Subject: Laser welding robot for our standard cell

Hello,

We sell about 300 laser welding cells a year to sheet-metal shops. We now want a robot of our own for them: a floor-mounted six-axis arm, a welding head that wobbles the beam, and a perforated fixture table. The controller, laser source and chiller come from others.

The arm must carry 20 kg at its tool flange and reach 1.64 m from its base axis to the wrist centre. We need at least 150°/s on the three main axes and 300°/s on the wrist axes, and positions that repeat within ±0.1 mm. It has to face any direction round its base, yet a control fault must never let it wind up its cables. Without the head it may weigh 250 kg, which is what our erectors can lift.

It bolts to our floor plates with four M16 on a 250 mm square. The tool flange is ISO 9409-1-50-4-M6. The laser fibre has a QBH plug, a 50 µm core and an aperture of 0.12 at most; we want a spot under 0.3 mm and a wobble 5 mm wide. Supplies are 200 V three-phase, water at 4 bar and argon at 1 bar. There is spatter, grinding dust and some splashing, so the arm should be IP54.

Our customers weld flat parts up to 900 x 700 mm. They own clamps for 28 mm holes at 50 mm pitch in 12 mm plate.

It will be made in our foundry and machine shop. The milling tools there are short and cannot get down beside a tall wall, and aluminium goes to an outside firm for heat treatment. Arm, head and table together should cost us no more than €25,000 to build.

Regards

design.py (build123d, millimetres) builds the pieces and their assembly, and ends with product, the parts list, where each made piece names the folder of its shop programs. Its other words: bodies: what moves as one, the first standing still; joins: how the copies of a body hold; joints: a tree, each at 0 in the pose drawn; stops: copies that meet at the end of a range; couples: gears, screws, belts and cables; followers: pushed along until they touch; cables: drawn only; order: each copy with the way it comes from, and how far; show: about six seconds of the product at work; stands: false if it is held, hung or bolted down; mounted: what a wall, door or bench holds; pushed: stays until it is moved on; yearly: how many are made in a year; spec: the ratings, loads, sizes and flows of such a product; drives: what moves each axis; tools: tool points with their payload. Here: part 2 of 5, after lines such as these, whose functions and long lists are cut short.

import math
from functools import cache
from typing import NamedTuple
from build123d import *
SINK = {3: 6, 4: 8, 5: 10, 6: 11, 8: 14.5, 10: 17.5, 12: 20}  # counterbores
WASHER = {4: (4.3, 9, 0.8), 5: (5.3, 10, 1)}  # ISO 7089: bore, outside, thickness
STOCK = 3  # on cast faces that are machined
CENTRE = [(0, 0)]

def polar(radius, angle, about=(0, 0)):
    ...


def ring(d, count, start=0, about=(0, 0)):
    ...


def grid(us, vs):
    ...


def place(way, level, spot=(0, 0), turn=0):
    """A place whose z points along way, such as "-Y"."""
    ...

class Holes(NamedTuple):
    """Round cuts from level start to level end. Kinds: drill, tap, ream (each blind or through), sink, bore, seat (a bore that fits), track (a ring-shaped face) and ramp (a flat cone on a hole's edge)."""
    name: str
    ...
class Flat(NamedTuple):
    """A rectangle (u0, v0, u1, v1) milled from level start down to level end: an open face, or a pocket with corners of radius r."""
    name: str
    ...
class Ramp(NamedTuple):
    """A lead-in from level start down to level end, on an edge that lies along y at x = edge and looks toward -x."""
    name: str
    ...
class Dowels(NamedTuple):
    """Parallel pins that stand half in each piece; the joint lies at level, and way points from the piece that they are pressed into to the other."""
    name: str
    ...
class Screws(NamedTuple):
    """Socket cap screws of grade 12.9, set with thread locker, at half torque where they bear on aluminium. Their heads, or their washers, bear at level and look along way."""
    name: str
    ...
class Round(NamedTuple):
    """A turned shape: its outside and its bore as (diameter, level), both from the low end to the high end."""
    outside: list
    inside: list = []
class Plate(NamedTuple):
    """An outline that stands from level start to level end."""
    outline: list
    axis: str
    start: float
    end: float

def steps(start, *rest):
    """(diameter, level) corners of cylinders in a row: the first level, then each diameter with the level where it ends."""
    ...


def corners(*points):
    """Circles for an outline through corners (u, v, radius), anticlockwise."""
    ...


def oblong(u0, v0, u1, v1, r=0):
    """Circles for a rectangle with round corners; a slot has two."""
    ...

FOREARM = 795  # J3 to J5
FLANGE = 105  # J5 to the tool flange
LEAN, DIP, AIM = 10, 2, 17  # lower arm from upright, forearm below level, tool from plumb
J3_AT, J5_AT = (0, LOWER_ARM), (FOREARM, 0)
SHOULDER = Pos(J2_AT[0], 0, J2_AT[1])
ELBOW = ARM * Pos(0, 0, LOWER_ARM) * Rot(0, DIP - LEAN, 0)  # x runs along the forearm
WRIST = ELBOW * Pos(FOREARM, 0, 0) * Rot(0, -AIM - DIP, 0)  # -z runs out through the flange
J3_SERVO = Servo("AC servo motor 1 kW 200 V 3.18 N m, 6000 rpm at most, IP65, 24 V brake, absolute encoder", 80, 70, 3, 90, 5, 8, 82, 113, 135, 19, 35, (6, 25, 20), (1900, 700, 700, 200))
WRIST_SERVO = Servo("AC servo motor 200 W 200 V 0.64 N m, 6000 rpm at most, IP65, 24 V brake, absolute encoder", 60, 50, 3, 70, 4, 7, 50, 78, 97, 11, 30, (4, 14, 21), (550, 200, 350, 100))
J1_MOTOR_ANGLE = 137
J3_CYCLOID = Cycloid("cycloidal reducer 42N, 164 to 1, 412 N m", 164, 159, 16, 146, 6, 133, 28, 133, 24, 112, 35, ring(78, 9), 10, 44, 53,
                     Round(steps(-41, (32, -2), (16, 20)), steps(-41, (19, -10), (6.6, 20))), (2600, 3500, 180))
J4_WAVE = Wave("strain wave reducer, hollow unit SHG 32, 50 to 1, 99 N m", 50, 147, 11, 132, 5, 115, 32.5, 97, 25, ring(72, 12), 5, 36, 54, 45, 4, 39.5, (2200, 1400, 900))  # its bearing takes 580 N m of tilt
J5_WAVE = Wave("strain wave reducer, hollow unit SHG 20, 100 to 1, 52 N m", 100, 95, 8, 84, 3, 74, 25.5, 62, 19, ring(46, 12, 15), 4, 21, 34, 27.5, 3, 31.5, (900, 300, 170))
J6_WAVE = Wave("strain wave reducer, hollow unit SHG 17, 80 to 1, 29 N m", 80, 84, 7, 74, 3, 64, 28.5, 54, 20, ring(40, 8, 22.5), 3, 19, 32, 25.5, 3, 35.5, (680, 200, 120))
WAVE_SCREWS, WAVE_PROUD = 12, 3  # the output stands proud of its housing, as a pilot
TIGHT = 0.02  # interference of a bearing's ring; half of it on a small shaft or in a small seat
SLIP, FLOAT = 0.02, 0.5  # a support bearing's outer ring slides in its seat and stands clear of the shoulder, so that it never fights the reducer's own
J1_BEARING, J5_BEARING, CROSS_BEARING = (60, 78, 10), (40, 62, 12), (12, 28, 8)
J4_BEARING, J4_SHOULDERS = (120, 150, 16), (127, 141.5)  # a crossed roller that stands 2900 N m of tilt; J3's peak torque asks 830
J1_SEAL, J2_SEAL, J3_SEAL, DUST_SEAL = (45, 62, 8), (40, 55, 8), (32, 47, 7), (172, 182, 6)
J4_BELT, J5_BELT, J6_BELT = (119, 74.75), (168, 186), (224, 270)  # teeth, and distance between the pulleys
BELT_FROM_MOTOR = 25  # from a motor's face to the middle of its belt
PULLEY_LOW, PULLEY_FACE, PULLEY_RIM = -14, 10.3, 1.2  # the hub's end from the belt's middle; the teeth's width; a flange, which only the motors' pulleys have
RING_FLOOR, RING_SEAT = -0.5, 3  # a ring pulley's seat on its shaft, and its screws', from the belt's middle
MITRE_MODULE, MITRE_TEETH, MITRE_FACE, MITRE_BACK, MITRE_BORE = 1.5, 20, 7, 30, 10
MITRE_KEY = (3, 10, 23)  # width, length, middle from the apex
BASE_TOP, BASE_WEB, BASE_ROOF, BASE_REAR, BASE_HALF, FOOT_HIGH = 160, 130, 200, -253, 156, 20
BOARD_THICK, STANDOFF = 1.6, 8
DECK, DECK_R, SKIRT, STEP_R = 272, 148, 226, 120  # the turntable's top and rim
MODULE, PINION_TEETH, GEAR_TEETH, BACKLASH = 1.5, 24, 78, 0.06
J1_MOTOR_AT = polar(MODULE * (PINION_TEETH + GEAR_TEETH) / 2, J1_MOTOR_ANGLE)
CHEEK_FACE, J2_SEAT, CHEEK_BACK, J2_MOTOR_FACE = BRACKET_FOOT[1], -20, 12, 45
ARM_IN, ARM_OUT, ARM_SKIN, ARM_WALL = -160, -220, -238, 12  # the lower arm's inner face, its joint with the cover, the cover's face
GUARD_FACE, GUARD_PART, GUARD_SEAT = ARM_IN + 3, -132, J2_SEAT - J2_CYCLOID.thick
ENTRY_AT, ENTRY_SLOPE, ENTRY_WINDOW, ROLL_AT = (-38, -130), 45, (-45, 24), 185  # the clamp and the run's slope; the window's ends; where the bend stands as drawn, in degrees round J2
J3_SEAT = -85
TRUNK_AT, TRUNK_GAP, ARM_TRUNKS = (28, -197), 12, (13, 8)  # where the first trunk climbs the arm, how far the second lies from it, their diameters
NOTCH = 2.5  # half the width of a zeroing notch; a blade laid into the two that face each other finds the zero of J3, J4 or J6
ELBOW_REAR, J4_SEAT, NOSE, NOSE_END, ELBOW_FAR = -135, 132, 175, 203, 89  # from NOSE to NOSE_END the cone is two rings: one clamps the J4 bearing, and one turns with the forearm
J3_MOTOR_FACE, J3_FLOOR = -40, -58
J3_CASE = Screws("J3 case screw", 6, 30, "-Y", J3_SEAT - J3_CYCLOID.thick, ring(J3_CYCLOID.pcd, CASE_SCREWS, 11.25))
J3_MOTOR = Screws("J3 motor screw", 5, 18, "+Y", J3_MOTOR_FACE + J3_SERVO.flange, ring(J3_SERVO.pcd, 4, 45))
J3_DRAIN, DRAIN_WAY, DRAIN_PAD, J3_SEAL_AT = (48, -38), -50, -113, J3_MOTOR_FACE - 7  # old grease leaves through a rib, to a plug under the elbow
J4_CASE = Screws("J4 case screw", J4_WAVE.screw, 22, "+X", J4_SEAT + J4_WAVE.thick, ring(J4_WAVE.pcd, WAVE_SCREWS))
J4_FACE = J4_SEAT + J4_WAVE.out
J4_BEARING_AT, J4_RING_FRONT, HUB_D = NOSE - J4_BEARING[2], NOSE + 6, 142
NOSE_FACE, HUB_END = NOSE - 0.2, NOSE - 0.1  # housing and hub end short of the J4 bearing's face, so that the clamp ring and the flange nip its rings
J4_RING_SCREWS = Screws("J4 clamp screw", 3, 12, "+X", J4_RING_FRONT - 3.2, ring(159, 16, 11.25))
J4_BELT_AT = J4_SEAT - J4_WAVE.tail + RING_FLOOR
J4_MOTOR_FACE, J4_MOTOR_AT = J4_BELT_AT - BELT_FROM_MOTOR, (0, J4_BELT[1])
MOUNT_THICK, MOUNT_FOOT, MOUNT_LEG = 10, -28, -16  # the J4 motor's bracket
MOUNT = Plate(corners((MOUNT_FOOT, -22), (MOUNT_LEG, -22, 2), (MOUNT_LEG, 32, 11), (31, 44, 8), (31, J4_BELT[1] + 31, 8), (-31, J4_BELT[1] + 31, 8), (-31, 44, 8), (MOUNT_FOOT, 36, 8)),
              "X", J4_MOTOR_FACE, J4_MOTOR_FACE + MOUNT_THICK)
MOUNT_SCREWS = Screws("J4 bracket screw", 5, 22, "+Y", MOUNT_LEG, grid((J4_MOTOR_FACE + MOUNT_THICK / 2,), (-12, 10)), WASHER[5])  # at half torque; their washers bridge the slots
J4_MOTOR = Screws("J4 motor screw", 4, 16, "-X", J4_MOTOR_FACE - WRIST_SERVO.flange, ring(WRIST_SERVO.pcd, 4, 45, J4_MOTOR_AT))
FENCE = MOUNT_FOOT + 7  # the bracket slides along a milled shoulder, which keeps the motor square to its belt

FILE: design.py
SLIDE = 2  # each way, to tighten a belt
MOUNT_CUTS = [Holes("motor seat", "seat", WRIST_SERVO.pilot, "X", J4_MOTOR_FACE, J4_MOTOR_FACE + 4, [J4_MOTOR_AT]),
              Holes("pulley hole", "bore", 49, "X", J4_MOTOR_FACE + 4, J4_MOTOR_FACE + MOUNT_THICK, [J4_MOTOR_AT], True), J4_MOTOR.tapped(J4_MOTOR_FACE, J4_MOTOR_FACE + MOUNT_THICK),
              *[Flat("screw slot", "Y", MOUNT_FOOT, MOUNT_LEG + 0.5, (x - 2.75, z - 2.75 - SLIDE, x + 2.75, z + 2.75 + SLIDE), 2.75) for x, z in MOUNT_SCREWS.at]]
REAR_SCREWS = Screws("Elbow plate screw", 5, 12, "-X", ELBOW_REAR - 3, ring(158, 6, 30))
REAR_PLATE = 176
ELBOW_JUNCTION_SCREWS = Screws("Elbow junction screw", 4, 10, "-X", REAR_SCREWS.level, grid((-30, 30), (0,)))
ELBOW_JUNCTION = (-38, -50, 38, 22), 24  # its outline on the plate and its height
J3_ROLL_AT, J3_RUN = 65, (94, -66)  # where the first trunk's bend starts as drawn, in degrees round J3; the radius and level at which it runs back to the elbow's window
REAR_CUTS = [REAR_SCREWS.clear(ELBOW_REAR), ELBOW_JUNCTION_SCREWS.clear(ELBOW_REAR)]
DOME_SCREWS = Screws("Elbow cover screw", 5, 16, "+Y", ELBOW_FAR + 7, ring(198, 6))
DOME = corners((0, ELBOW_FAR - STOCK), (106, ELBOW_FAR - STOCK), (105, 100, 4), (90, 100, 3), (86, 112, 8), (30, 118, 300), (0, 118))
DOME_ROOM = corners((0, ELBOW_FAR - STOCK - 1), (86, ELBOW_FAR - STOCK - 1), (82, 108, 5), (30, 114, 296), (0, 114))
DOME_CUTS = [Flat("rim", "Y", ELBOW_FAR - STOCK - 1, ELBOW_FAR, (-108, -108, 108, 108)), DOME_SCREWS.clear(DOME_SCREWS.level, ELBOW_FAR), DOME_SCREWS.sunk(104)]
J3_DRAIN_WAY = [Holes("drain plug thread", "tap", 8, "Z", DRAIN_PAD, DRAIN_PAD + 11, [(J3_DRAIN[0], DRAIN_WAY)], True, fine=1), Holes("drain way", "drill", 7, "Z", DRAIN_PAD + 11, J3_DRAIN[1] - 1, [(J3_DRAIN[0], DRAIN_WAY)], True)]
J4_NOTCH = (80, -NOTCH, 96, NOTCH)
J4_RING_BORE = Holes("bore", "drill", HUB_D + 1, "X", J4_RING_FRONT, NOSE, through=True)
J4_RING_CUTS = [J4_RING_BORE, J4_RING_SCREWS.sunk(J4_RING_FRONT), J4_RING_SCREWS.clear(NOSE), Flat("gap for the zeroing blade", "X", J4_RING_FRONT, NOSE, (79, -3.5, 92, 3.5), 3.5)]
REAR_FACE, REAR_THREADS = Flat("rear face", "X", ELBOW_REAR - STOCK - 3, ELBOW_REAR, (-96, -96, 96, 96)), REAR_SCREWS.tapped(ELBOW_REAR, -124)
ELBOW_CUTS = [
    Flat("cover face", "Y", ELBOW_FAR + STOCK + 1, ELBOW_FAR, (-140, -108, 160, 108)),
    DOME_SCREWS.tapped(ELBOW_FAR), Holes("hose carrier threads", "tap", 8, "Y", ELBOW_FAR, ELBOW_FAR - 12, grid((J4_SEAT - 8,), (-20, 20))),  # for the carrier of the head's fibre, cable and hoses
    Flat("bracket seat", "Y", FENCE + 1, MOUNT_FOOT, (MOUNT.start - 20, -35, MOUNT.end, 35), 10.5),
    Holes("J3 motor face", "bore", 120, "Y", J3_MOTOR_FACE + STOCK + 1, J3_MOTOR_FACE, cored=28),
    Holes("J3 motor seat", "seat", J3_SERVO.pilot, "Y", J3_MOTOR_FACE, J3_MOTOR_FACE - 4, cored=28),
    Holes("J3 seal seat", "seat", J3_SEAL[1], "Y", J3_MOTOR_FACE - 4, J3_SEAL_AT - J3_SEAL[2], cored=28),
    Holes("input gear hole", "bore", 36, "Y", J3_SEAL_AT - J3_SEAL[2], J3_FLOOR - 1, through=True, cored=28),
    J3_MOTOR.tapped(J3_MOTOR_FACE), MOUNT_SCREWS.tapped(MOUNT_FOOT),
    Holes("dust seal seat", "seat", DUST_SEAL[1], "Y", GUARD_FACE, GUARD_FACE + DUST_SEAL[2], cored=170),
    Flat("J3 zeroing notch", "Y", GUARD_FACE, GUARD_FACE + 10, (-104, -NOTCH, -93.5, NOTCH), NOTCH),
    Holes("J3 reducer face", "bore", 170, "Y", J3_SEAT - STOCK - 1, J3_SEAT, cored=120),
    Holes("J3 reducer seat", "seat", J3_CYCLOID.pilot, "Y", J3_SEAT, J3_FLOOR, cored=28),
    J3_CASE.tapped(J3_SEAT), Holes("drain", "sink", 9, "Y", J3_FLOOR, DRAIN_WAY + 4, [J3_DRAIN]), *J3_DRAIN_WAY,
    Holes("nose", "bore", 172, "X", 196, NOSE_FACE, cored=144),
    Holes("J4 bearing seat", "seat", J4_BEARING[1] + 0.1, "X", NOSE_FACE, J4_SEAT, cored=108),
    Holes("J4 reducer seat", "seat", J4_WAVE.body, "X", J4_SEAT, J4_SEAT - 18, through=True, cored=108),
    Flat("J4 zeroing notch", "X", NOSE_FACE, NOSE - 6, J4_NOTCH, NOTCH),
    J4_CASE.tapped(J4_SEAT), J4_RING_SCREWS.tapped(NOSE_FACE), REAR_FACE, REAR_THREADS]

# ---------------------------------------------------------------- forearm
TUBE_REAR, TUBE_D, TUBE_WALL, BOX_FRONT, LAP = NOSE_END, 114, 7, 685, 600
SIDE, SIDE_REAR, SIDE_R, SIDE_DEEP = 70, 481, 57, 22  # side faces; the covers' rear centre, radius and depth
FORK_IN, FORK_BOSS, FORK_BOSS_D = 52, 37, 110  # the cheeks' inner faces, and their bosses round J5
FOREARM_BOX = [(SIDE_REAR, 0, SIDE_R + 2), (*J5_AT, SIDE_R + 2)]
SIDE_MIDDLE = (SIDE_REAR + FOREARM) / 2
SIDE_OUTLINE = [(SIDE_REAR - SIDE_MIDDLE, 0, SIDE_R), (FOREARM - SIDE_MIDDLE, 0, SIDE_R)]
SIDE_HOLES = [polar(50, turn, (SIDE_REAR, 0)) for turn in (135, 225)] + grid((SIDE_MIDDLE,), (-50, 50)) + [polar(50, turn, J5_AT) for turn in (-45, 45)]
NEAR_SCREWS = Screws("Near cover screw", 4, 20, "-Y", -SIDE - 12, SIDE_HOLES)
FAR_SCREWS = Screws("Far cover screw", 4, 20, "+Y", SIDE + 12, SIDE_HOLES)
J5_SEAT = -47
J5_FACE = J5_SEAT + J5_WAVE.out
BELT_AT = J5_WAVE.tail - J5_SEAT - RING_FLOOR  # the J5 and J6 belts run this far from the middle
WRIST_MOTOR_FACE = BELT_AT - BELT_FROM_MOTOR
J5_MOTOR_AT, J6_MOTOR_AT = (FOREARM - J5_BELT[1], 0), (FOREARM - J6_BELT[1], 0)
MOTOR_PLATE_THICK, MOTOR_PLATE_SLOTS = 5, grid((-42, 42), (-24, 24))
MOTOR_PLATE = Plate(oblong(-52, -36, 52, 36, 8), "Z", 0, MOTOR_PLATE_THICK)
MOTOR_PLATE_SLIDES = [Flat("screw slot", "Z", 0, MOTOR_PLATE_THICK, (u - 2.5 - SLIDE, v - 2.5, u + 2.5 + SLIDE, v + 2.5), 2.5) for u, v in MOTOR_PLATE_SLOTS]
J5_PLATE = Screws("J5 plate screw", 4, 12, "-Y", -WRIST_MOTOR_FACE - MOTOR_PLATE_THICK, [(J5_MOTOR_AT[0] + u, v) for u, v in MOTOR_PLATE_SLOTS], WASHER[4])
J6_PLATE = Screws("J6 plate screw", 4, 12, "+Y", WRIST_MOTOR_FACE + MOTOR_PLATE_THICK, [(J6_MOTOR_AT[0] + u, v) for u, v in MOTOR_PLATE_SLOTS], WASHER[4])
J5_MOTOR = Screws("J5 motor screw", 4, 12, "+Y", WRIST_SERVO.flange - WRIST_MOTOR_FACE, ring(WRIST_SERVO.pcd, 4, 45, J5_MOTOR_AT))
J6_MOTOR = Screws("J6 motor screw", 4, 12, "-Y", WRIST_MOTOR_FACE - WRIST_SERVO.flange, ring(WRIST_SERVO.pcd, 4, 45, J6_MOTOR_AT))
MOTOR_PLATE_CUTS = [Holes("motor seat", "seat", WRIST_SERVO.pilot, "Z", 0, MOTOR_PLATE_THICK, through=True, cored=48),
                    Holes("motor screw threads", "tap", WRIST_SERVO.screw, "Z", 0, MOTOR_PLATE_THICK, ring(WRIST_SERVO.pcd, 4, 45), True)]
J5_PULLEY_SCREWS = Screws("J5 pulley screw", J5_WAVE.input_screw, 10, "-Y", -BELT_AT - RING_SEAT, ring(J5_WAVE.input_pcd, 6))
HUB_FRONT, HUB_PILOT, HUB_SPIGOT, LINER_D, NOSE_REAR = NOSE + 12, 58, 76, 34, J4_RING_FRONT + 0.5
HUB_OUT = Screws("J4 output screw", J4_WAVE.bolt, 30, "+X", NOSE + 5, J4_WAVE.bolts)
HUB_SCREWS = Screws("J4 hub screw", 5, 16, "+X", NOSE_END - 9, ring(132, 12, 15))  # the forearm comes off by these, from outside; caps hide them
NOSE_SCREWS = Screws("Nose ring screw", 5, 25, "-X", HUB_FRONT + 6, ring(95, 12, 15))
NOSE_DOWEL = Dowels("Nose ring dowel", 5, 12, "-X", TUBE_REAR, [(47.5, 0)])
SINK_CAP = (SINK[HUB_SCREWS.d] + 0.2, 3.5)  # soft, and wider than its hole
# The J4 output screws hold the hub on the reducer's pilot, and draw the flange down on the bearing's inner ring; the outer ring settles in its seat, and is clamped last
J4_HUB = Round(steps(J4_FACE - 2.5, (J4_SHOULDERS[0], J4_BEARING_AT), (J4_BEARING[0] + TIGHT, HUB_END)),
               steps(J4_FACE - 2.5, (J4_WAVE.face + 0.02, J4_FACE), (LINER_D + 8.2, J4_FACE + 3), (LINER_D + 0.2, NOSE - 4), (HUB_PILOT, HUB_END)))
HUB_CUTS = [HUB_OUT.clear(J4_FACE, HUB_END)]
J4_FLANGE = Round(steps(NOSE - 3, (HUB_PILOT - 0.03, NOSE), (J4_SHOULDERS[0], NOSE + 1), (HUB_D - 0.08, HUB_FRONT)), steps(NOSE - 3, (LINER_D + 1, HUB_FRONT)))
J4_FLANGE_CUTS = [HUB_OUT.sunk(HUB_FRONT), HUB_OUT.clear(NOSE), HUB_SCREWS.tapped(HUB_FRONT, NOSE)]
NOSE_RING = Round([(166, NOSE_REAR), (166, NOSE_REAR + 1), (154, NOSE_END - 1), *steps(NOSE_END - 1, (154, NOSE_END), (HUB_SPIGOT - 0.03, NOSE_END + 5))[1:]], steps(NOSE_REAR, (HUB_D, HUB_FRONT), (48, NOSE_END + 5)))
NOSE_CUTS = [HUB_SCREWS.sunk(NOSE_END), HUB_SCREWS.clear(HUB_FRONT), *NOSE_DOWEL.slotted(CENTRE[0]), NOSE_SCREWS.sunk(HUB_FRONT), NOSE_SCREWS.clear(HUB_FRONT, NOSE_END), Flat("zeroing notch", "X", NOSE_REAR, NOSE_REAR + 6, J4_NOTCH, NOTCH)]
LINER_REAR = J4_BELT_AT - 9
J4_LINER = Round(steps(LINER_REAR, (LINER_D, J4_FACE), (LINER_D + 8, J4_FACE + 3), (LINER_D, HUB_FRONT + 2)), steps(LINER_REAR, (LINER_D - 4, HUB_FRONT + 2)))
J5_CASE = Screws("J5 case screw", 3, 16, "+Y", J5_SEAT + J5_WAVE.thick, ring(J5_WAVE.pcd, WAVE_SCREWS, 0, J5_AT))
CHEEK_SCREWS = Screws("Cheek screw", 6, 22, "+Y", SIDE - 7, grid((630, 672), (-42, 42)))
CHEEK_DOWELS = Dowels("Cheek dowel", 6, 16, "+Y", FORK_IN, grid((672,), (-20, 20)))
HATCH_SEAT, HATCH_LOW = -62, -72
HATCH = Plate(oblong(492, -35, 630, 35, 8), "Z", HATCH_LOW, HATCH_SEAT)
HATCH_SCREWS = Screws("Hatch screw", 4, 12, "-Z", HATCH_LOW + 5, grid((501, 621), (-27, 27)))
HATCH_CUTS = [HATCH_SCREWS.sunk(HATCH_LOW), HATCH_SCREWS.clear(HATCH_SEAT), Flat("recess", "Z", HATCH_SEAT, HATCH_LOW + 3, (512, -25, 610, 25), 11)]
HOSE_PADS, HOSE_PAD = (454, 660), (16, 100)  # two pads under the forearm, for the clamps of the head's fibre, cable and hoses
ROOM_HALF, ROOM_R, ROOM_CORNER = 46, 51, 12  # the motors' room: half its width, half its height and its corners
FRONT_HOLE, FRONT_WALL = 68, 660  # the neck of the core
J5_ZERO = (5, 44, 60)  # pin, radius, angle: with the flange in line with the forearm, a pin through the cheek enters the wrist and finds J5's zero
FOREARM_CUTS = [
    Flat("far face", "Y", SIDE + STOCK + 1, SIDE, (420, -60, LAP + 4, 60)),
    Flat("cheek seat", "Y", SIDE + STOCK + 1, FORK_IN, (LAP, -72, BOX_FRONT + 12, 72), 10),
    Flat("J6 plate seat", "Y", WRIST_MOTOR_FACE + STOCK + 1, WRIST_MOTOR_FACE, (J6_MOTOR_AT[0] - 55, -38, J6_MOTOR_AT[0] + 55, 38), 6.5),
    J6_PLATE.tapped(WRIST_MOTOR_FACE, 44), FAR_SCREWS._replace(at=SIDE_HOLES[:2]).tapped(SIDE), CHEEK_SCREWS.tapped(FORK_IN), CHEEK_DOWELS.holes(-1),
    Holes("boss face", "bore", FORK_BOSS_D + 4, "Y", STOCK + 1 - FORK_BOSS, -FORK_BOSS, [J5_AT], cored=62),
    Holes("J5 reducer face", "bore", J5_WAVE.flange + 1, "Y", -FORK_BOSS, J5_SEAT, [J5_AT], cored=62),
    Holes("J5 reducer seat", "seat", J5_WAVE.body, "Y", J5_SEAT, -SIDE, [J5_AT], True, 62),
    J5_CASE.tapped(J5_SEAT),
    Flat("near face", "Y", -SIDE - STOCK - 1, -SIDE, (420, -60, FOREARM + 60, 60)),
    Flat("J5 plate seat", "Y", -WRIST_MOTOR_FACE - STOCK - 1, -WRIST_MOTOR_FACE, (J5_MOTOR_AT[0] - 55, -38, J5_MOTOR_AT[0] + 55, 38), 6.5),
    J5_PLATE.tapped(-WRIST_MOTOR_FACE, -44), NEAR_SCREWS.tapped(-SIDE),
    Flat("hatch face and pads", "Z", HATCH_SEAT - STOCK - 1, HATCH_SEAT, (444, -52, 670, 52)), HATCH_SCREWS.tapped(HATCH_SEAT, -48),
    Holes("hose clamp threads", "tap", 6, "Z", HATCH_SEAT, HATCH_SEAT + 7, grid(HOSE_PADS, (-40, 40))),
    Flat("hub face", "X", TUBE_REAR - STOCK - 3, TUBE_REAR, (-58, -58, 58, 58)),
    Holes("hub seat", "seat", HUB_SPIGOT, "X", TUBE_REAR, TUBE_REAR + 6, cored=66), NOSE_SCREWS.tapped(TUBE_REAR), NOSE_DOWEL.holes(-1)]
J5_BEARING_AT = 48
CHEEK_OUTLINE = [(LAP - STOCK, -SIDE_R, 0), (*J5_AT, SIDE_R), (LAP - STOCK, SIDE_R, 0)]
SEALANT = 0.05  # the cheek's end meets the forearm's shoulder on a film of it, which shuts the belt room
CHEEK_END = Flat("end face", "X", LAP - STOCK - 1, LAP + SEALANT, (FORK_IN - STOCK, -60, SIDE + STOCK, 60))
J5_ZERO_AT = polar(*J5_ZERO[1:], J5_AT)
CHEEK_CUTS = [
    Flat("outer face", "Y", SIDE + STOCK + 1, SIDE, (LAP, -60, FOREARM + 60, 60)),
    CHEEK_SCREWS.sunk(SIDE), CHEEK_SCREWS.clear(FORK_IN - STOCK), FAR_SCREWS._replace(at=SIDE_HOLES[2:]).tapped(SIDE),
    Flat("boss face", "Y", FORK_BOSS - STOCK - 1, FORK_BOSS, (FOREARM - 56, -56, FOREARM + 56, 56)),
    Flat("lap face", "Y", FORK_IN - STOCK - 1, FORK_IN, (LAP - 10, -70, BOX_FRONT + 4, 70), 10),
    Holes("cartridge room", "bore", 78, "Y", FORK_BOSS, J5_BEARING_AT - 1, [J5_AT], cored=48),
    Holes("bearing seat", "seat", J5_BEARING[1] + SLIP, "Y", J5_BEARING_AT - 1, J5_BEARING_AT + J5_BEARING[2] + FLOAT, [J5_AT], cored=48),
    Holes("pulley room", "bore", 56, "Y", J5_BEARING_AT + J5_BEARING[2] + FLOAT, SIDE, [J5_AT], True, 48),
    *CHEEK_DOWELS.slotted(),
    Holes("zeroing hole", "ream", J5_ZERO[0], "Y", FORK_BOSS, SIDE, [J5_ZERO_AT], True),
    Holes("zeroing plug thread", "tap", 8, "Y", SIDE, SIDE - 10, [J5_ZERO_AT], fine=1), CHEEK_END]
SIDE_SCREWS = Screws("cover screw", 4, 20, "+Y", 12, [(x - SIDE_MIDDLE, z) for x, z in SIDE_HOLES])
SIDE_CUTS = [Flat("rim", "Y", -STOCK - 1, 0, (-216, -59, 216, 59)), SIDE_SCREWS.clear(SIDE_SCREWS.level, 0), SIDE_SCREWS.sunk(SIDE_DEEP)]

# ---------------------------------------------------------------- wrist
WRIST_HALF, WRIST_R, J6_SEAT, WRIST_END = 35, 49, -73, -89
J6_FACE, J6_INPUT = J6_SEAT - J6_WAVE.out, J6_SEAT + J6_WAVE.tail
WRIST_BARREL = corners((0, WRIST_END - STOCK - 1.5), (49.5, WRIST_END - STOCK), (49.5, -82), (47.5, -78, 6), (47.5, -62, 4), (34, -52), (0, -52))
# The J5 output screws bear on a steel ring, and are tightened in full: they hold 270 N m, 2.5 times the drive's peak, and a dowel clocks the wrist
J5_RING_SEAT, J5_RING_THICK = J5_FACE + 5, 2
J5_OUT = Screws("J5 output screw", J5_WAVE.bolt, 14, "+Y", J5_RING_SEAT + J5_RING_THICK, J5_WAVE.bolts)
J5_RING = Plate([(0, 0, 27)], "Y", J5_RING_SEAT, J5_OUT.level)
J5_RING_CUTS = [Holes("bore", "drill", 37, "Y", J5_OUT.level, J5_RING_SEAT, through=True), J5_OUT.clear(J5_RING_SEAT)]
J5_DOWEL = Dowels("J5 dowel", 4, 8, "+Y", J5_FACE, [(24, 0)])  # the ring covers its slot
J6_CASE = Screws("J6 case screw", 3, 14, "-Z", J6_SEAT - J6_WAVE.thick, ring(J6_WAVE.pcd, WAVE_SCREWS, 15))
CARTRIDGE_SCREWS = Screws("Cartridge screw", 4, 14, "+Y", WRIST_HALF + 6, ring(66, 6))
CARTRIDGE_SEAT = 55
CROSS_BEARINGS_AT = (MITRE_BACK + 1, 54)
CARTRIDGE = Round(steps(MITRE_BACK + 1, (CARTRIDGE_SEAT - 0.03, WRIST_HALF), (75, CARTRIDGE_SCREWS.level), (45, J5_BEARING_AT), (J5_BEARING[0] + TIGHT / 2, 62)),
                  steps(MITRE_BACK + 1, (CROSS_BEARING[1] - TIGHT / 2, CROSS_BEARINGS_AT[0] + CROSS_BEARING[2]), (24, CROSS_BEARINGS_AT[1]), (CROSS_BEARING[1] - TIGHT / 2, 62)))
CARTRIDGE_CUTS = [CARTRIDGE_SCREWS.clear(WRIST_HALF)]
CROSS_SHAFT = Round(steps(16, (MITRE_BORE - 0.02, MITRE_BACK), (CROSS_BEARING[0] + TIGHT / 2, CROSS_BEARINGS_AT[0] + CROSS_BEARING[2]), (15, CROSS_BEARINGS_AT[1]),
                          (CROSS_BEARING[0] + TIGHT / 2, BELT_AT + PULLEY_LOW), (WRIST_SERVO.shaft - 0.02, WRIST_MOTOR_FACE + WRIST_SERVO.shaft_long)))
STUB_SCREWS = Screws("J6 stub screw", 3, 10, "+Z", J6_INPUT + 4, ring(J6_WAVE.input_pcd, 6))
J6_STUB = Round(steps(J6_INPUT - 4, (J6_WAVE.bore - 0.03, J6_INPUT), (34, -MITRE_BACK), (MITRE_BORE - 0.02, -16)))


def keyway(key, shaft, axis, middle):
    """The keyway in the +x side of a shaft that lies along Y or Z."""
    wide, long = key[0] / 2, key[1] / 2
    span = (middle - long, -wide, middle + long, wide) if axis == "Y" else (-wide, middle - long, wide, middle + long)
    return Flat("keyway", "X", shaft / 2, shaft / 2 - 0.6 * key[0], span, wide)


def hub_keyway(bore, wide):
    """How far the keyway in a hub reaches from the axis."""
    return bore / 2 + 0.4 * wide + 0.3


CROSS_KEYS = [keyway(MITRE_KEY, MITRE_BORE, "Y", MITRE_KEY[2]), keyway(WRIST_SERVO.key, WRIST_SERVO.shaft, "Y", WRIST_MOTOR_FACE + WRIST_SERVO.key[2])]
STUB_CUTS = [STUB_SCREWS.sunk(-MITRE_BACK), STUB_SCREWS.clear(J6_INPUT), keyway(MITRE_KEY, MITRE_BORE, "Z", -MITRE_KEY[2])]
GREASE_SEAT, WRIST_NIPPLE, WRIST_DRAIN = -45, (0, 14), (0, -16)  # for the mitre gears' grease

J6_NOTCH = (-56, -NOTCH, -46, NOTCH)
WRIST_CUTS = [
    Holes("far face", "bore", FORK_BOSS_D + 6, "Y", 53, WRIST_HALF, cored=44),
    Holes("cartridge seat", "seat", CARTRIDGE_SEAT, "Y", WRIST_HALF, J5_RING_SEAT, cored=0),
    CARTRIDGE_SCREWS.tapped(WRIST_HALF), Holes("zeroing hole", "ream", J5_ZERO[0], "Y", WRIST_HALF, WRIST_HALF - 8, [polar(J5_ZERO[1], J5_ZERO[2] - 90)]),
    Holes("near face", "bore", FORK_BOSS_D + 6, "Y", -57, -WRIST_HALF),
    Holes("J5 reducer room", "bore", J5_WAVE.body + 2, "Y", -WRIST_HALF, J5_FACE - 2.5),
    Holes("J5 pilot", "seat", J5_WAVE.face, "Y", J5_FACE - 2.5, J5_FACE),
    J5_OUT.clear(J5_RING_SEAT, J5_FACE), *[slot._replace(through=True) for slot in J5_DOWEL.slotted(CENTRE[0])],
    Flat("barrel end", "Z", WRIST_END - STOCK - 2, WRIST_END, (-52, -52, 52, 52)),
    Holes("J6 reducer face", "bore", J6_WAVE.flange + 2, "Z", WRIST_END, J6_SEAT, cored=52),
    Holes("J6 reducer seat", "seat", J6_WAVE.body, "Z", J6_SEAT, J6_SEAT + J6_WAVE.depth + 0.5, cored=30),
    Holes("mitre gear room", "bore", 38, "Z", J6_SEAT + J6_WAVE.depth + 0.5, -19, through=True, cored=30),
    J6_CASE.tapped(J6_SEAT), Flat("J6 zeroing notch", "Z", WRIST_END, WRIST_END + 6, J6_NOTCH, NOTCH),
    Holes("grease seats", "sink", 13, "X", -WRIST_R - 1, GREASE_SEAT, [WRIST_NIPPLE, WRIST_DRAIN]),
    Holes("grease way", "tap", 6, "X", GREASE_SEAT, GREASE_SEAT + 8, [WRIST_NIPPLE], True), Holes("grease way", "drill", 5, "X", GREASE_SEAT + 8, -21, [WRIST_NIPPLE], True),
    Holes("drain", "tap", 8, "X", GREASE_SEAT, GREASE_SEAT + 10, [WRIST_DRAIN], True, fine=1), Holes("drain", "drill", 7, "X", GREASE_SEAT + 10, -17, [WRIST_DRAIN], True)]
FLANGE_RIM = 63  # the tool flange is ISO 9409-1-50-4-M6
FLANGE_RECESS = 31.5
TOOL_FLANGE = Round(steps(-FLANGE, (FLANGE_RIM - 0.03, J6_FACE + 2.5)), steps(-FLANGE, (FLANGE_RECESS, 6 - FLANGE), (20, J6_FACE), (J6_WAVE.face + 0.02, J6_FACE + 2.5)))
J6_OUT = Screws("J6 output screw", 3, 12, "-Z", J6_FACE - 7, J6_WAVE.bolts)
TOOL_SCREWS = Screws("Adapter screw", 6, 20, "-Z", -FLANGE - 10, ring(50, 4, 45))
TOOL_DOWEL = Dowels("Tool dowel", 6, 14, "-Z", -FLANGE, [(25, 0)])
FLANGE_CUTS = [J6_OUT.sunk(-FLANGE), J6_OUT.clear(J6_FACE), TOOL_SCREWS.tapped(-FLANGE, J6_FACE + 2.5), TOOL_DOWEL.holes(-1)]

# ---------------------------------------------------------------- welding head, in the wrist's coordinates
ADAPTER_TOP, ADAPTER_LOW, ADAPTER_FRONT = -92, -212, 50
ADAPTER = Plate(oblong(-ADAPTER_FRONT, -60, ADAPTER_FRONT, 60), "Z", ADAPTER_LOW, ADAPTER_TOP)
HEAD_REAR, HEAD_FRONT, HEAD_NEAR, HEAD_FAR, HEAD_TOP, HEAD_LOW = 70, 222, -58, 56, -220, -378
HEAD_WALL, HEAD_FLOOR, SKIN = 10, -42, 4  # the first galvanometer is screwed to the floor, the inside of the near wall
HEAD_EARS = (-236, -364)
HEAD_PLATE = Plate(corners(*[corner for side in (1, -1) for corner in ((50 * side, (-386, -192)[side < 0]), *[(y * side, z + rise * side, r) for z in HEAD_EARS[::-side] for y, rise, r in ((50, -12, 9), (62, 0, 10), (50, 12, 9))],
                                                                      (50 * side, (-192, -386)[side < 0]))]), "X", ADAPTER_FRONT, HEAD_REAR)
HANGER_SCREWS = Screws("Head plate screw", 6, 22, "+X", ADAPTER_FRONT + 12, grid((-42, -14, 14, 42), (-201,)))
HANGER_DOWELS = Dowels("Head plate dowel", 6, 12, "-X", ADAPTER_FRONT, grid((-28, 28), (-201,)))  # with the next two pairs they set the tool point
HEAD_DOWELS = Dowels("Head dowel", 6, 12, "+X", HEAD_REAR, [(-30, -270), (30, -328)])
GUSSET = Plate(corners((-10, ADAPTER_LOW), (-10, -250), (40, -332), (ADAPTER_FRONT, -332), (ADAPTER_FRONT, ADAPTER_LOW)), "Y", -10, 10)
GUSSET_SCREWS = HANGER_SCREWS._replace(name="Gusset screw", at=grid((0,), (-235, -285)))
GUSSET_TIE = Screws("Gusset tie screw", 6, 50, "-Z", -250, CENTRE)
HEAD_SCREWS = Screws("Head screw", 6, 22, "-X", HEAD_REAR - 12, grid((-48, 48), HEAD_EARS))
ADAPTER_CUTS = [
    Holes("flange seat", "seat", FLANGE_RIM, "Z", ADAPTER_TOP, -FLANGE), TOOL_SCREWS.clear(TOOL_SCREWS.level, -FLANGE),
    *TOOL_DOWEL.slotted(CENTRE[0]), Flat("zeroing notch", "Z", ADAPTER_TOP, ADAPTER_TOP - 6, J6_NOTCH, NOTCH),
    *[Flat("pocket", "Z", ADAPTER_LOW, TOOL_SCREWS.level, (-40, y, 40, y + 42), 10.5) for y in (-52, 10)],
    GUSSET_TIE.tapped(ADAPTER_LOW), HANGER_SCREWS.tapped(ADAPTER_FRONT, 34), *HANGER_DOWELS.slotted(),
    Holes("strain relief threads", "tap", 6, "X", ADAPTER_FRONT, ADAPTER_FRONT - 9, grid((-53, 53), (-110, -170)))]
HEAD_PLATE_CUTS = [*[cut for screws in (HANGER_SCREWS, GUSSET_SCREWS) for cut in (screws.sunk(HEAD_REAR), screws.clear(ADAPTER_FRONT))],
                   HEAD_SCREWS.sunk(ADAPTER_FRONT), HEAD_SCREWS.clear(HEAD_REAR), HANGER_DOWELS.holes(-1), HEAD_DOWELS.holes(-1)]
GUSSET_CUTS = [GUSSET_SCREWS.tapped(ADAPTER_FRONT), GUSSET_TIE.sunk(-276), GUSSET_TIE.clear(GUSSET_TIE.level, ADAPTER_LOW)]

# the beam comes down the fibre's axis, crosses on two galvanometer mirrors, and a fixed mirror turns it down the nozzle's; the galvanometers' zero offsets centre it in the tip
FIBRE_AT, NOZZLE_AT, BEAM = (104, -12), (177, 14), -349
GALVO_D, GALVO_REACH, GALVO_EARS = 22, 30, grid((0,), (-15.5, 15.5))  # its body, from its flange to the beam, its screws
GALVO_1_AT, GALVO_2_AT, GALVO_SEAT = (FIBRE_AT[0], BEAM), (NOZZLE_AT[0], FIBRE_AT[1]), BEAM + GALVO_REACH
GALVO_1_SCREWS = Screws("First galvanometer screw", 3, 10, "+Y", HEAD_FLOOR + 3, [(GALVO_1_AT[0] + v, BEAM + u) for u, v in GALVO_EARS])
GALVO_2_SCREWS = Screws("Second galvanometer screw", 3, 10, "-Z", GALVO_SEAT - 3, [(GALVO_2_AT[0] + u, GALVO_2_AT[1] + v) for u, v in GALVO_EARS])
GALVO_BLOCK = Plate(oblong(162, -33, HEAD_FRONT - HEAD_WALL, 8), "Z", GALVO_SEAT - 12, GALVO_SEAT + 12)
BLOCK_SCREWS = Screws("Galvanometer block screw", 4, 14, "+X", HEAD_FRONT - 5, grid((-24, 0), (GALVO_SEAT - 5,)))
PROBE_SCREW = Screws("Probe screw", 3, 6, "+Z", GALVO_BLOCK.end + 1, [(202, -24)])
GALVO_BLOCK_CUTS = [Flat("galvanometer face", "Z", GALVO_BLOCK.start, GALVO_SEAT, (150, -45, 196, 21), 6.5), Holes("galvanometer seat", "seat", GALVO_D, "Z", GALVO_SEAT, GALVO_BLOCK.end, [GALVO_2_AT], True),
                    GALVO_2_SCREWS.tapped(GALVO_SEAT, GALVO_BLOCK.end), PROBE_SCREW.tapped(GALVO_BLOCK.end), BLOCK_SCREWS.tapped(HEAD_FRONT - HEAD_WALL)]
MIRROR_FEET = grid((-17, 17), (0,))
MIRROR_SCREWS = Screws("Mirror screw", 3, 12, "-Z", HEAD_LOW + 4, [(NOZZLE_AT[0] + u, NOZZLE_AT[1] + v) for u, v in MIRROR_FEET])
LENS_D, LENS_EDGE, LENS_CLEAR, LENS_SPACER, WINDOW_THICK, RING_THREAD, RING_HIGH = 30, 3, 27, 4, 2, 32, 8
COLLIMATING, FOCUSING = 100, 250  # focal lengths: a matched pair of collimating lenses makes a parallel 12 beam, which comes to its focus 12 past the tip, 10 more or less by the nozzle slide
# The last glass, which takes the spatter, lies in the drawer between two O-rings; a second one under the focus lens shuts the head while the drawer is out
WINDOW_SEAL, SQUEEZED, DRAWER_PLAY = (27, 1.5), 1.2, 0.1
DRAWER_SEAT = WINDOW_THICK + SQUEEZED - DRAWER_PLAY
# The lower ring is stretched onto the inner wall of a groove, which holds it; the drawer's nose and the edges of the beam holes ride over the rings on ramps
WINDOW_GROOVE, BEAM_HOLE, HOLE_RAMP, NOSE_RAMP = (27.4, 31.4), 24, (26, 0.7), 1.2  # a hole's ramp: its width at the face, and its depth
APERTURE = Round(steps(HEAD_TOP - 4, (39.95, HEAD_TOP + 2)), steps(HEAD_TOP - 4, (20, HEAD_TOP + 2)))  # it is the collimator's pilot too
COLLIMATOR_TOP, QBH_THREAD = -146, 28
QBH_PLUG, QBH_STOP = 15.5, 12  # the fibre's QBH plug slides down the socket's bore to a shoulder, which sets the fibre's end level with the barrel's top
FIBRE_TO_LENS = 45  # from the fibre's end, which lies in the pair's focal point, to the first lens's flat face
COLLIMATOR_SEAT = COLLIMATOR_TOP - FIBRE_TO_LENS
COLLIMATOR_RING = COLLIMATOR_SEAT - 2 * LENS_EDGE - LENS_SPACER  # where the ring bears on the second lens
COLLIMATOR = Round(steps(HEAD_TOP, (62, HEAD_TOP + 12), (44, COLLIMATOR_TOP)),
                   steps(HEAD_TOP, (40.02, HEAD_TOP + 2), (RING_THREAD - 1, COLLIMATOR_RING - 1), (LENS_D + 0.1, COLLIMATOR_SEAT), (QBH_THREAD - 1, COLLIMATOR_TOP)))
COLLIMATOR_HOLES = ring(53, 4, 45)
COLLIMATOR_SCREWS = Screws("Collimator screw", 4, 20, "+Z", HEAD_TOP + 12, [(FIBRE_AT[0] + u, FIBRE_AT[1] + v) for u, v in COLLIMATOR_HOLES])
COLLIMATOR_THREADS = [Holes("lens ring thread", "tap", RING_THREAD, "Z", HEAD_TOP + 2, COLLIMATOR_RING - 3, through=True, fine=1),
                      Holes("fibre socket thread", "tap", QBH_THREAD, "Z", COLLIMATOR_TOP, COLLIMATOR_TOP - 10, through=True, fine=1)]
SOCKET_LOCK = Holes("set screw thread", "tap", 4, "Y", -22, 1 - QBH_THREAD / 2, [(0, COLLIMATOR_TOP - 5)], True)  # its screw keeps the fibre socket from turning
COLLIMATOR_CUTS = [COLLIMATOR_SCREWS._replace(at=COLLIMATOR_HOLES).clear(HEAD_TOP)]
CAMERA_SCREWS = Screws("Camera screw", 4, 12, "+Z", HEAD_TOP + 4, [(NOZZLE_AT[0] + u, NOZZLE_AT[1] + v) for u, v in ring(50, 2, 90)])
CAMERA_SOCKET = (-24, 10)  # from its axis; it looks down, through a hole of its own
CAMERA_LEAD = (NOZZLE_AT[0] + CAMERA_SOCKET[0], NOZZLE_AT[1] + CAMERA_SOCKET[1])
WATER_AT, WATER_SEAL, WATER_PORTS = (108, -280), (33, 2), grid((98, 118), (-50,))  # the cooling chamber in the near wall
WATER_COVER, WATER_STEP = Plate(oblong(79, -308, 139, -256, 2), "Y", HEAD_NEAR - SKIN, HEAD_NEAR), -276
WATER_SCREWS = Screws("Water cover screw", 3, 10, "-Y", WATER_COVER.start + 1, grid((84, 134), (-266, -286, -302)))
WATER_CUTS = [Flat("step", "Y", WATER_COVER.start, WATER_SCREWS.level, (70, WATER_STEP, 148, -248), 6.5), WATER_SCREWS.sunk(WATER_COVER.start), WATER_SCREWS.clear(HEAD_NEAR)]
ROUND_SCREWS = Screws("Round cover screw", 3, 10, "-Y", HEAD_NEAR - SKIN, ring(44, 4, 45, GALVO_1_AT))
EAR_ANGLE = 105
EAR_SCREW = Screws("Round cover ear screw", 6, 12, "-Y", ROUND_SCREWS.level, [polar(28, EAR_ANGLE, GALVO_1_AT)])
ROUND_COVER = Plate([(*GALVO_1_AT, 27), (*polar(30.1, EAR_ANGLE - 22, GALVO_1_AT), -3), (*EAR_SCREW.at[0], 8), (*polar(30.1, EAR_ANGLE + 22, GALVO_1_AT), -3)], "Y", ROUND_SCREWS.level, HEAD_NEAR)
ROUND_CUTS = [EAR_SCREW.clear(HEAD_NEAR), ROUND_SCREWS.clear(HEAD_NEAR)]
SIGHT_AT, SIGHT_THREAD = (180, -327), 20  # a plugged hole, through which the inside is looked over for dust and damp
FRONT_COVER = Plate(oblong(HEAD_NEAR, HEAD_LOW, HEAD_FAR + SKIN, -316, 1), "X", HEAD_FRONT, HEAD_FRONT + SKIN)
FRONT_SCREWS = Screws("Front cover screw", 3, 10, "+X", HEAD_FRONT + SKIN, grid((-50, 36), (-373, -322)))
PLUG_AT, PLUG_EARS = (-2, -275), grid((0,), (-20, 20))  # the head cable's socket
PLUG_SCREWS = Screws("Head socket screw", 3, 10, "+X", HEAD_FRONT + 2, [(PLUG_AT[0] + u, PLUG_AT[1] + v) for u, v in PLUG_EARS])
HEAD_OUTLINE = oblong(HEAD_REAR, HEAD_LOW, HEAD_FRONT, HEAD_TOP)
HEAD_BODY, HEAD_LID = Plate(HEAD_OUTLINE, "Y", HEAD_NEAR, HEAD_FAR), Plate(HEAD_OUTLINE, "Y", HEAD_FAR, HEAD_FAR + SKIN)
LID_SCREWS = Screws("Head lid screw", 4, 12, "+Y", HEAD_FAR + SKIN, grid((HEAD_REAR + 6, HEAD_FRONT - 6), (HEAD_LOW + 6, HEAD_TOP - 6)) + grid((HEAD_REAR + 5, HEAD_FRONT - 5), (-299,)))
HEAD_BOARD, HEAD_BOARD_AT, HEAD_BOARD_HOLES = (76, 50), (168, -266), grid((-33, 33), (-20, 20))
HEAD_PLUGS = {"socket": (-8, 2), "first galvanometer": (-18, -18), "second galvanometer": (0, -18), "probe": (18, -18), "camera": (-15, 18), "interlock": (-25, 18)}
INTERLOCK_AT, INTERLOCK_LEAD, GLAND_THREAD = (FIBRE_AT[0], 26), 2, 6  # the lead of the fibre socket's contact goes in here, through a gland that keeps fume from the mirrors
HEAD_BOARD_SCREWS = Screws("Head board screw", 3, 6, "-Y", HEAD_FAR - STANDOFF - BOARD_THICK, [(HEAD_BOARD_AT[0] + u, HEAD_BOARD_AT[1] + v) for u, v in HEAD_BOARD_HOLES])
LID_CUTS = [LID_SCREWS.clear(HEAD_FAR), HEAD_BOARD_SCREWS.tapped(HEAD_FAR, HEAD_FAR + SKIN)]
FOCUS_LOW, FOCUS_SEAT, FOCUS_FRONT, FOCUS_HALF, WINDOW_LOW, PURGE = -418, -391, 204, 28, -446, -401
WINDOW_SEAT = FOCUS_SEAT - LENS_SPACER - WINDOW_THICK
FOCUS_SIDES = NOZZLE_AT[1] - FOCUS_HALF, NOZZLE_AT[1] + FOCUS_HALF
FOCUS_SCREWS = Screws("Focus block screw", 4, 70, "-Z", WINDOW_LOW + 6, [(NOZZLE_AT[0] + u, NOZZLE_AT[1] + v) for u, v in grid((-21, 21), (-22.5, 22.5))])
FOCUS_DOWELS = Dowels("Focus block dowel", 4, 10, "+Z", HEAD_LOW, grid((NOZZLE_AT[0],), (NOZZLE_AT[1] - 23, NOZZLE_AT[1] + 23)))  # these and the holder's spigot keep lens and nozzle in line
WINDOW_DOWELS = FOCUS_DOWELS._replace(name="Window block dowel", way="-Z", level=FOCUS_LOW)
HEAD_CUTS = [
    Flat("cavity", "Y", HEAD_FAR, HEAD_FLOOR, (HEAD_REAR + HEAD_WALL, HEAD_LOW + HEAD_WALL, HEAD_FRONT - HEAD_WALL, HEAD_TOP - HEAD_WALL), 10.5), LID_SCREWS.tapped(HEAD_FAR),
    Holes("seal seat", "bore", WATER_SEAL[0] + 2 * WATER_SEAL[1], "Y", HEAD_NEAR, HEAD_NEAR + 1.5, [WATER_AT]), Holes("water chamber", "bore", WATER_SEAL[0] - 1, "Y", HEAD_NEAR + 1.5, HEAD_FLOOR - 4, [WATER_AT]),
    Holes("galvanometer seat", "seat", GALVO_D, "Y", HEAD_NEAR, HEAD_FLOOR, [GALVO_1_AT], True), Holes("sight hole", "tap", SIGHT_THREAD, "Y", HEAD_NEAR, HEAD_FLOOR, [SIGHT_AT], True, fine=1.5),
    GALVO_1_SCREWS.tapped(HEAD_NEAR, HEAD_FLOOR), WATER_SCREWS.tapped(HEAD_NEAR), ROUND_SCREWS.tapped(HEAD_NEAR), EAR_SCREW.tapped(HEAD_NEAR),
    Holes("aperture seat", "seat", 40, "Z", HEAD_TOP, HEAD_TOP - 4, [FIBRE_AT]), Holes("beam hole", "bore", 24, "Z", HEAD_TOP - 4, HEAD_TOP - HEAD_WALL, [FIBRE_AT], True),
    Holes("camera hole", "bore", 20, "Z", HEAD_TOP, HEAD_TOP - HEAD_WALL, [NOZZLE_AT], True), COLLIMATOR_SCREWS.tapped(HEAD_TOP, HEAD_TOP - 14), CAMERA_SCREWS.tapped(HEAD_TOP, HEAD_TOP - HEAD_WALL),
    Holes("gland thread", "tap", GLAND_THREAD, "Z", HEAD_TOP, HEAD_TOP - HEAD_WALL, [INTERLOCK_AT], True), Holes("camera plug hole", "drill", 9, "Z", HEAD_TOP, HEAD_TOP - HEAD_WALL, [CAMERA_LEAD], True),
    Holes("water ports", "tap", 6, "Z", HEAD_TOP, HEAD_TOP - 7, WATER_PORTS), Holes("water ways", "drill", 5, "Z", HEAD_TOP - 7, WATER_AT[1] + 7, WATER_PORTS, True),
    Holes("beam hole", "bore", 24, "Z", HEAD_LOW, HEAD_LOW + HEAD_WALL, [NOZZLE_AT], True), MIRROR_SCREWS.sunk(HEAD_LOW), MIRROR_SCREWS.clear(HEAD_LOW + HEAD_WALL), FOCUS_SCREWS.tapped(HEAD_LOW, HEAD_LOW + HEAD_WALL), *FOCUS_DOWELS.slotted(),
    Flat("mirror window", "X", HEAD_FRONT, HEAD_FRONT - HEAD_WALL - 1, (-34, -357, 16, -335), 6.5), FRONT_SCREWS.tapped(HEAD_FRONT), BLOCK_SCREWS.sunk(HEAD_FRONT), BLOCK_SCREWS.clear(HEAD_FRONT - HEAD_WALL),
    Flat("socket window", "X", HEAD_FRONT, HEAD_FRONT - HEAD_WALL - 1, (PLUG_AT[0] - 8, PLUG_AT[1] - 16, PLUG_AT[0] + 8, PLUG_AT[1] + 16), 3.5), PLUG_SCREWS.tapped(HEAD_FRONT, HEAD_FRONT - HEAD_WALL),
    Flat("front recess", "X", HEAD_FRONT, HEAD_FRONT - 2, (-54.5, -250, -49.5, -228), 2.5), *HEAD_DOWELS.slotted(),
    HEAD_SCREWS._replace(at=HEAD_SCREWS.at[:2]).tapped(HEAD_REAR), HEAD_SCREWS._replace(at=HEAD_SCREWS.at[2:]).tapped(HEAD_REAR, HEAD_REAR + HEAD_WALL + 7)]

FOCUS_REAR = 136
FOCUS_BLOCK = Plate(corners((FOCUS_REAR, HEAD_LOW), (FOCUS_REAR, -408), (146, FOCUS_LOW), (FOCUS_FRONT - 2, FOCUS_LOW), (FOCUS_FRONT, FOCUS_LOW + 1), (FOCUS_FRONT, HEAD_LOW)), "Y", *FOCUS_SIDES)
WINDOW_BLOCK = Plate(oblong(150, FOCUS_SIDES[0], FOCUS_FRONT, FOCUS_SIDES[1]), "Z", WINDOW_LOW, FOCUS_LOW)
DRAWER_HALF, DRAWER_LOW, DRAWER_NOSE = 18, -430, 159
DRAWER = Plate(oblong(DRAWER_NOSE, NOZZLE_AT[1] - DRAWER_HALF + 0.1, FOCUS_FRONT + 8, NOZZLE_AT[1] + DRAWER_HALF - 0.1), "Z", -445, -403)
KNOBS = Screws("Drawer knob", 4, 14, "+X", FOCUS_FRONT + 8, grid((NOZZLE_AT[1],), (-410, -438)))
HOLDER_HOLES, HOLDER_SPIGOT = grid((-10, 10), (-21, 21)), (34, 3)
HOLDER_SCREWS = Screws("Nozzle holder screw", 3, 20, "-Z", WINDOW_LOW - 10, [(NOZZLE_AT[0] + u, NOZZLE_AT[1] + v) for u, v in HOLDER_HOLES])
FOCUS_CUTS = [
    Holes("lens ring thread", "tap", RING_THREAD, "Z", HEAD_LOW, HEAD_LOW - 7, [NOZZLE_AT], fine=1), Holes("lens seat", "bore", LENS_D + 0.1, "Z", HEAD_LOW - 10, WINDOW_SEAT, [NOZZLE_AT]),
    Holes("beam hole", "bore", BEAM_HOLE, "Z", WINDOW_SEAT, FOCUS_LOW, [NOZZLE_AT], True), Holes("beam hole's ramp", "ramp", HOLE_RAMP[0], "Z", FOCUS_LOW, FOCUS_LOW + HOLE_RAMP[1], [NOZZLE_AT]),
    FOCUS_SCREWS.clear(FOCUS_LOW, HEAD_LOW), FOCUS_DOWELS.holes(-1), WINDOW_DOWELS.holes(-1),
    Holes("purge port", "tap", 6, "X", FOCUS_REAR, FOCUS_REAR + 7, [(NOZZLE_AT[1], PURGE)]),  # its gas blows dust away while the drawer is out
    Holes("purge way", "drill", 4, "X", FOCUS_REAR, 166, [(NOZZLE_AT[1], PURGE)], True),
    KNOBS._replace(at=KNOBS.at[:1]).tapped(FOCUS_FRONT), Holes("spare thread", "tap", 4, "Y", FOCUS_SIDES[0], FOCUS_SIDES[0] + 6, [(186, -400)])]
WINDOW_CUTS = [
    Flat("drawer slot", "Z", FOCUS_LOW, DRAWER_LOW, (153, NOZZLE_AT[1] - DRAWER_HALF, FOCUS_FRONT + 8, NOZZLE_AT[1] + DRAWER_HALF), 5.5),
    Holes("seal groove", "track", WINDOW_GROOVE[1], "Z", DRAWER_LOW, DRAWER_LOW + DRAWER_PLAY - SQUEEZED, [NOZZLE_AT], cored=WINDOW_GROOVE[0]), *WINDOW_DOWELS.slotted(),
    Holes("holder seat", "seat", HOLDER_SPIGOT[0], "Z", WINDOW_LOW, WINDOW_LOW + HOLDER_SPIGOT[1] + 0.5, [NOZZLE_AT]),
    Holes("beam hole", "bore", BEAM_HOLE, "Z", DRAWER_LOW, WINDOW_LOW, [NOZZLE_AT], True), FOCUS_SCREWS.sunk(WINDOW_LOW), FOCUS_SCREWS.clear(FOCUS_LOW), HOLDER_SCREWS.tapped(WINDOW_LOW),
    KNOBS._replace(at=KNOBS.at[1:]).tapped(FOCUS_FRONT), Holes("side recess", "bore", 18, "Y", FOCUS_SIDES[0], FOCUS_SIDES[0] + 1, [(174, -431)])]
DRAWER_TOP, DRAWER_UNDER = FOCUS_LOW - DRAWER_PLAY, DRAWER_LOW + DRAWER_PLAY
DRAWER_CUTS = [
    Flat("tongue's top", "Z", DRAWER.end, DRAWER_TOP, (140, -20, FOCUS_FRONT, 48), 10.5), Holes("window seat", "bore", LENS_D + 0.1, "Z", DRAWER_TOP, DRAWER_TOP - DRAWER_SEAT, [NOZZLE_AT]),
    Holes("beam hole", "bore", BEAM_HOLE, "Z", DRAWER_TOP - DRAWER_SEAT, DRAWER_LOW, [NOZZLE_AT], True),
    Flat("tongue's underside", "Z", DRAWER.start, DRAWER_UNDER, (140, -20, FOCUS_FRONT, 48), 10.5), KNOBS.clear(FOCUS_FRONT),
    Ramp("nose ramp", DRAWER_UNDER, DRAWER_UNDER + NOSE_RAMP, DRAWER_NOSE, (NOZZLE_AT[1] - DRAWER_HALF, NOZZLE_AT[1] + DRAWER_HALF)),
    Holes("beam hole's ramp", "ramp", HOLE_RAMP[0], "Z", DRAWER_UNDER, DRAWER_UNDER + HOLE_RAMP[1], [NOZZLE_AT])]
HOLDER_LOW, GAS, GAS_SEAT, TUBE_THREAD, SLIDE_THREAD, TIP_THREAD, TUBE_LOW, SLIDE_LOW, TIP_LOW = -486, -470, -28, 26, 28, 20, -550, -594, -628
SLIDE_TOP, SLIDE_TRAVEL, LOCK_RING = -534, 10, (SLIDE_THREAD, 34, 5)  # the slide screws in and out of the tube, to set the tip against the focus; a ring locks it
NOZZLE_HOLDER = Round([(38, HOLDER_LOW), *steps(-479, (60, -462), (55, -456), (60, WINDOW_LOW), (HOLDER_SPIGOT[0] - 0.03, WINDOW_LOW + HOLDER_SPIGOT[1]))],
                      steps(HOLDER_LOW, (TUBE_THREAD - 1, WINDOW_LOW + HOLDER_SPIGOT[1])))
HOLDER_THREADS = [Holes("nozzle tube thread", "tap", TUBE_THREAD, "Z", HOLDER_LOW, HOLDER_LOW + 11, through=True, fine=1)]
HOLDER_CUTS = [HOLDER_SCREWS._replace(at=HOLDER_HOLES).sunk(HOLDER_LOW), HOLDER_SCREWS._replace(at=HOLDER_HOLES).clear(WINDOW_LOW),
               Holes("fitting seat", "sink", 15, "X", -30, GAS_SEAT, [(0, GAS)]), Holes("gas port", "tap", 6, "X", GAS_SEAT, -11, [(0, GAS)], True)]
NOZZLE_TUBE = Round(steps(TUBE_LOW, (32, -529), (31, -527), (32, HOLDER_LOW), (TUBE_THREAD - 1.6, HOLDER_LOW + 2), (TUBE_THREAD, HOLDER_LOW + 9)),
                    steps(TUBE_LOW, (SLIDE_THREAD - 1, SLIDE_TOP + SLIDE_TRAVEL + 5), (TIP_THREAD - 1, HOLDER_LOW + 9)))
TUBE_THREADS = [Holes("slide thread", "tap", SLIDE_THREAD, "Z", TUBE_LOW, SLIDE_TOP + SLIDE_TRAVEL + 2, through=True, fine=1)]
SLIDE_SCREW = (SLIDE_THREAD, 1, SLIDE_TOP, TUBE_LOW - LOCK_RING[2] - SLIDE_TRAVEL - 5)  # diameter, pitch, from, to
NOZZLE_SLIDE = Round(steps(SLIDE_LOW, (SLIDE_THREAD, SLIDE_TOP)), steps(SLIDE_LOW, (TIP_THREAD - 1, SLIDE_TOP)))
SLIDE_THREADS = [Holes("tip thread", "tap", TIP_THREAD, "Z", SLIDE_LOW, SLIDE_LOW + 11, through=True, fine=1)]
NOZZLE_TIP = Round([(12, TIP_LOW), (24, SLIDE_LOW - 8), *steps(SLIDE_LOW - 8, (24, SLIDE_LOW), (TIP_THREAD - 1.6, SLIDE_LOW + 2), (TIP_THREAD, SLIDE_LOW + 9))[1:]],
                   [*steps(TIP_LOW, (9, TIP_LOW + 14)), (14, SLIDE_LOW + 9)])  # the bore widens with the beam, and leaves 1 round its widest wobble

# ---------------------------------------------------------------- fixture table: the light kind with 28 holes, whose bolts are made for 12 plate
TABLE_HALF, TABLE_HIGH, TOP_THICK, APRON_DEEP, APRON_THICK = 600, 520, 12, 200, 10
BORE, GRID, ROW, APRON_ROWS = 28, 50, 23, (450, 400, 350)  # once the table is welded, its top is faced and all its holes are reamed
UNDER_TOP, INSIDE = TABLE_HIGH - TOP_THICK, TABLE_HALF - APRON_THICK
RIB_AT, RIB_DEEP, RIB_PLAY = 175, 56, 0.2
LEG_AT, LEG_D, LEG_WALL, LEG_LOW, LEG_TOP, LEG_COLLAR = 520, 63.5, 4, 52, 362, 6
LEG_FLANGE = Plate(oblong(-55, -55, 55, 55, 10), "Z", LEG_TOP, LEG_TOP + APRON_THICK)
LEG_SCREWS = Screws("Leg screw", 10, 20, "-Z", LEG_TOP, grid((-40, 40), (-40, 40)))
LEG_FLANGE_CUTS = [LEG_SCREWS.clear(LEG_FLANGE.end), Holes("vent", "drill", 20, "Z", LEG_TOP, LEG_FLANGE.end, through=True)]
CORNER_PLATE = Plate(corners((-60, -60, 10), (INSIDE - LEG_AT, -60), (INSIDE - LEG_AT, INSIDE - LEG_AT), (-60, INSIDE - LEG_AT)), "Z", LEG_FLANGE.end, LEG_FLANGE.end + APRON_THICK)
CORNER_CUTS = [LEG_SCREWS.tapped(CORNER_PLATE.start, CORNER_PLATE.end)]
FOOT_THREAD, FOOT_PITCH, FOOT_D, NUT_FLATS, NUT_HIGH = 24, 3, 85, 36, 21.5
LEG_PLUG = Round(steps(LEG_LOW, (LEG_D, LEG_LOW + LEG_COLLAR), (LEG_D - 2 * LEG_WALL - 0.5, LEG_LOW + 26)), steps(LEG_LOW, (FOOT_THREAD - FOOT_PITCH, LEG_LOW + 26)))
LEG_THREADS = [Holes("foot thread", "tap", FOOT_THREAD, "Z", LEG_LOW, LEG_LOW + 26, through=True, fine=FOOT_PITCH)]

# ---------------------------------------------------------------- where the drives sit
J1_UNIT, J1_GEAR = Pos(0, 0, BASE_TOP), Rot(0, 0, J1_MOTOR_ANGLE)
J1_STATOR = place("-Z", DECK, J1_MOTOR_AT, -J1_MOTOR_ANGLE)
J1_PINION, J1_ROTOR = Pos(*J1_MOTOR_AT) * Rot(0, 0, J1_MOTOR_ANGLE + 180 / PINION_TEETH), J1_STATOR * Rot(0, 0, -180 / PINION_TEETH)
J2_UNIT, J2_STATOR = place("-Y", J2_SEAT), SHOULDER * place("-Y", J2_MOTOR_FACE, turn=180)
J3_UNIT, J3_STATOR = place("-Y", J3_SEAT), ELBOW * place("-Y", J3_MOTOR_FACE, turn=180)
J4_UNIT, J4_STATOR = ELBOW * place("+X", J4_SEAT), ELBOW * place("+X", J4_MOTOR_FACE, J4_MOTOR_AT)
J5_UNIT, J5_STATOR = place("+Y", J5_SEAT), ELBOW * place("-Y", -WRIST_MOTOR_FACE, J5_MOTOR_AT, -90)
J6_UNIT, J6_STATOR = place("-Z", J6_SEAT), ELBOW * place("+Y", WRIST_MOTOR_FACE, J6_MOTOR_AT, 90)
FORK = ELBOW * Pos(FOREARM, 0, 0)  # on J5, square to the forearm
J6_SHAFT = WRIST * Rot(0, 0, AIM + DIP + 180 / MITRE_TEETH)
WRIST_STATORS = [J4_STATOR, J5_STATOR, J6_STATOR]
PULLEYS = [stator * Pos(0, 0, BELT_FROM_MOTOR) for stator in WRIST_STATORS] + [FORK * place("+Y", BELT_AT)]
MITRES = [FORK * place("+Y", 0), J6_SHAFT * place("-Z", 0)]
GALVOS = [WRIST * place("+Y", HEAD_FLOOR, GALVO_1_AT, -90), WRIST * place("-Z", GALVO_SEAT, GALVO_2_AT, 180)]
FIBRE, NOZZLE = WRIST * Pos(*FIBRE_AT), WRIST * Pos(*NOZZLE_AT)
GUARD_CLAMP = SHOULDER * Pos(ENTRY_AT[0], GUARD_PART, ENTRY_AT[1]) * Rot(0, -ENTRY_SLOPE - 90, 0) * Rot(180, 0, 0) * Pos(-TRUNK_AT[0], ARM_WALL - ARM_IN, 0)
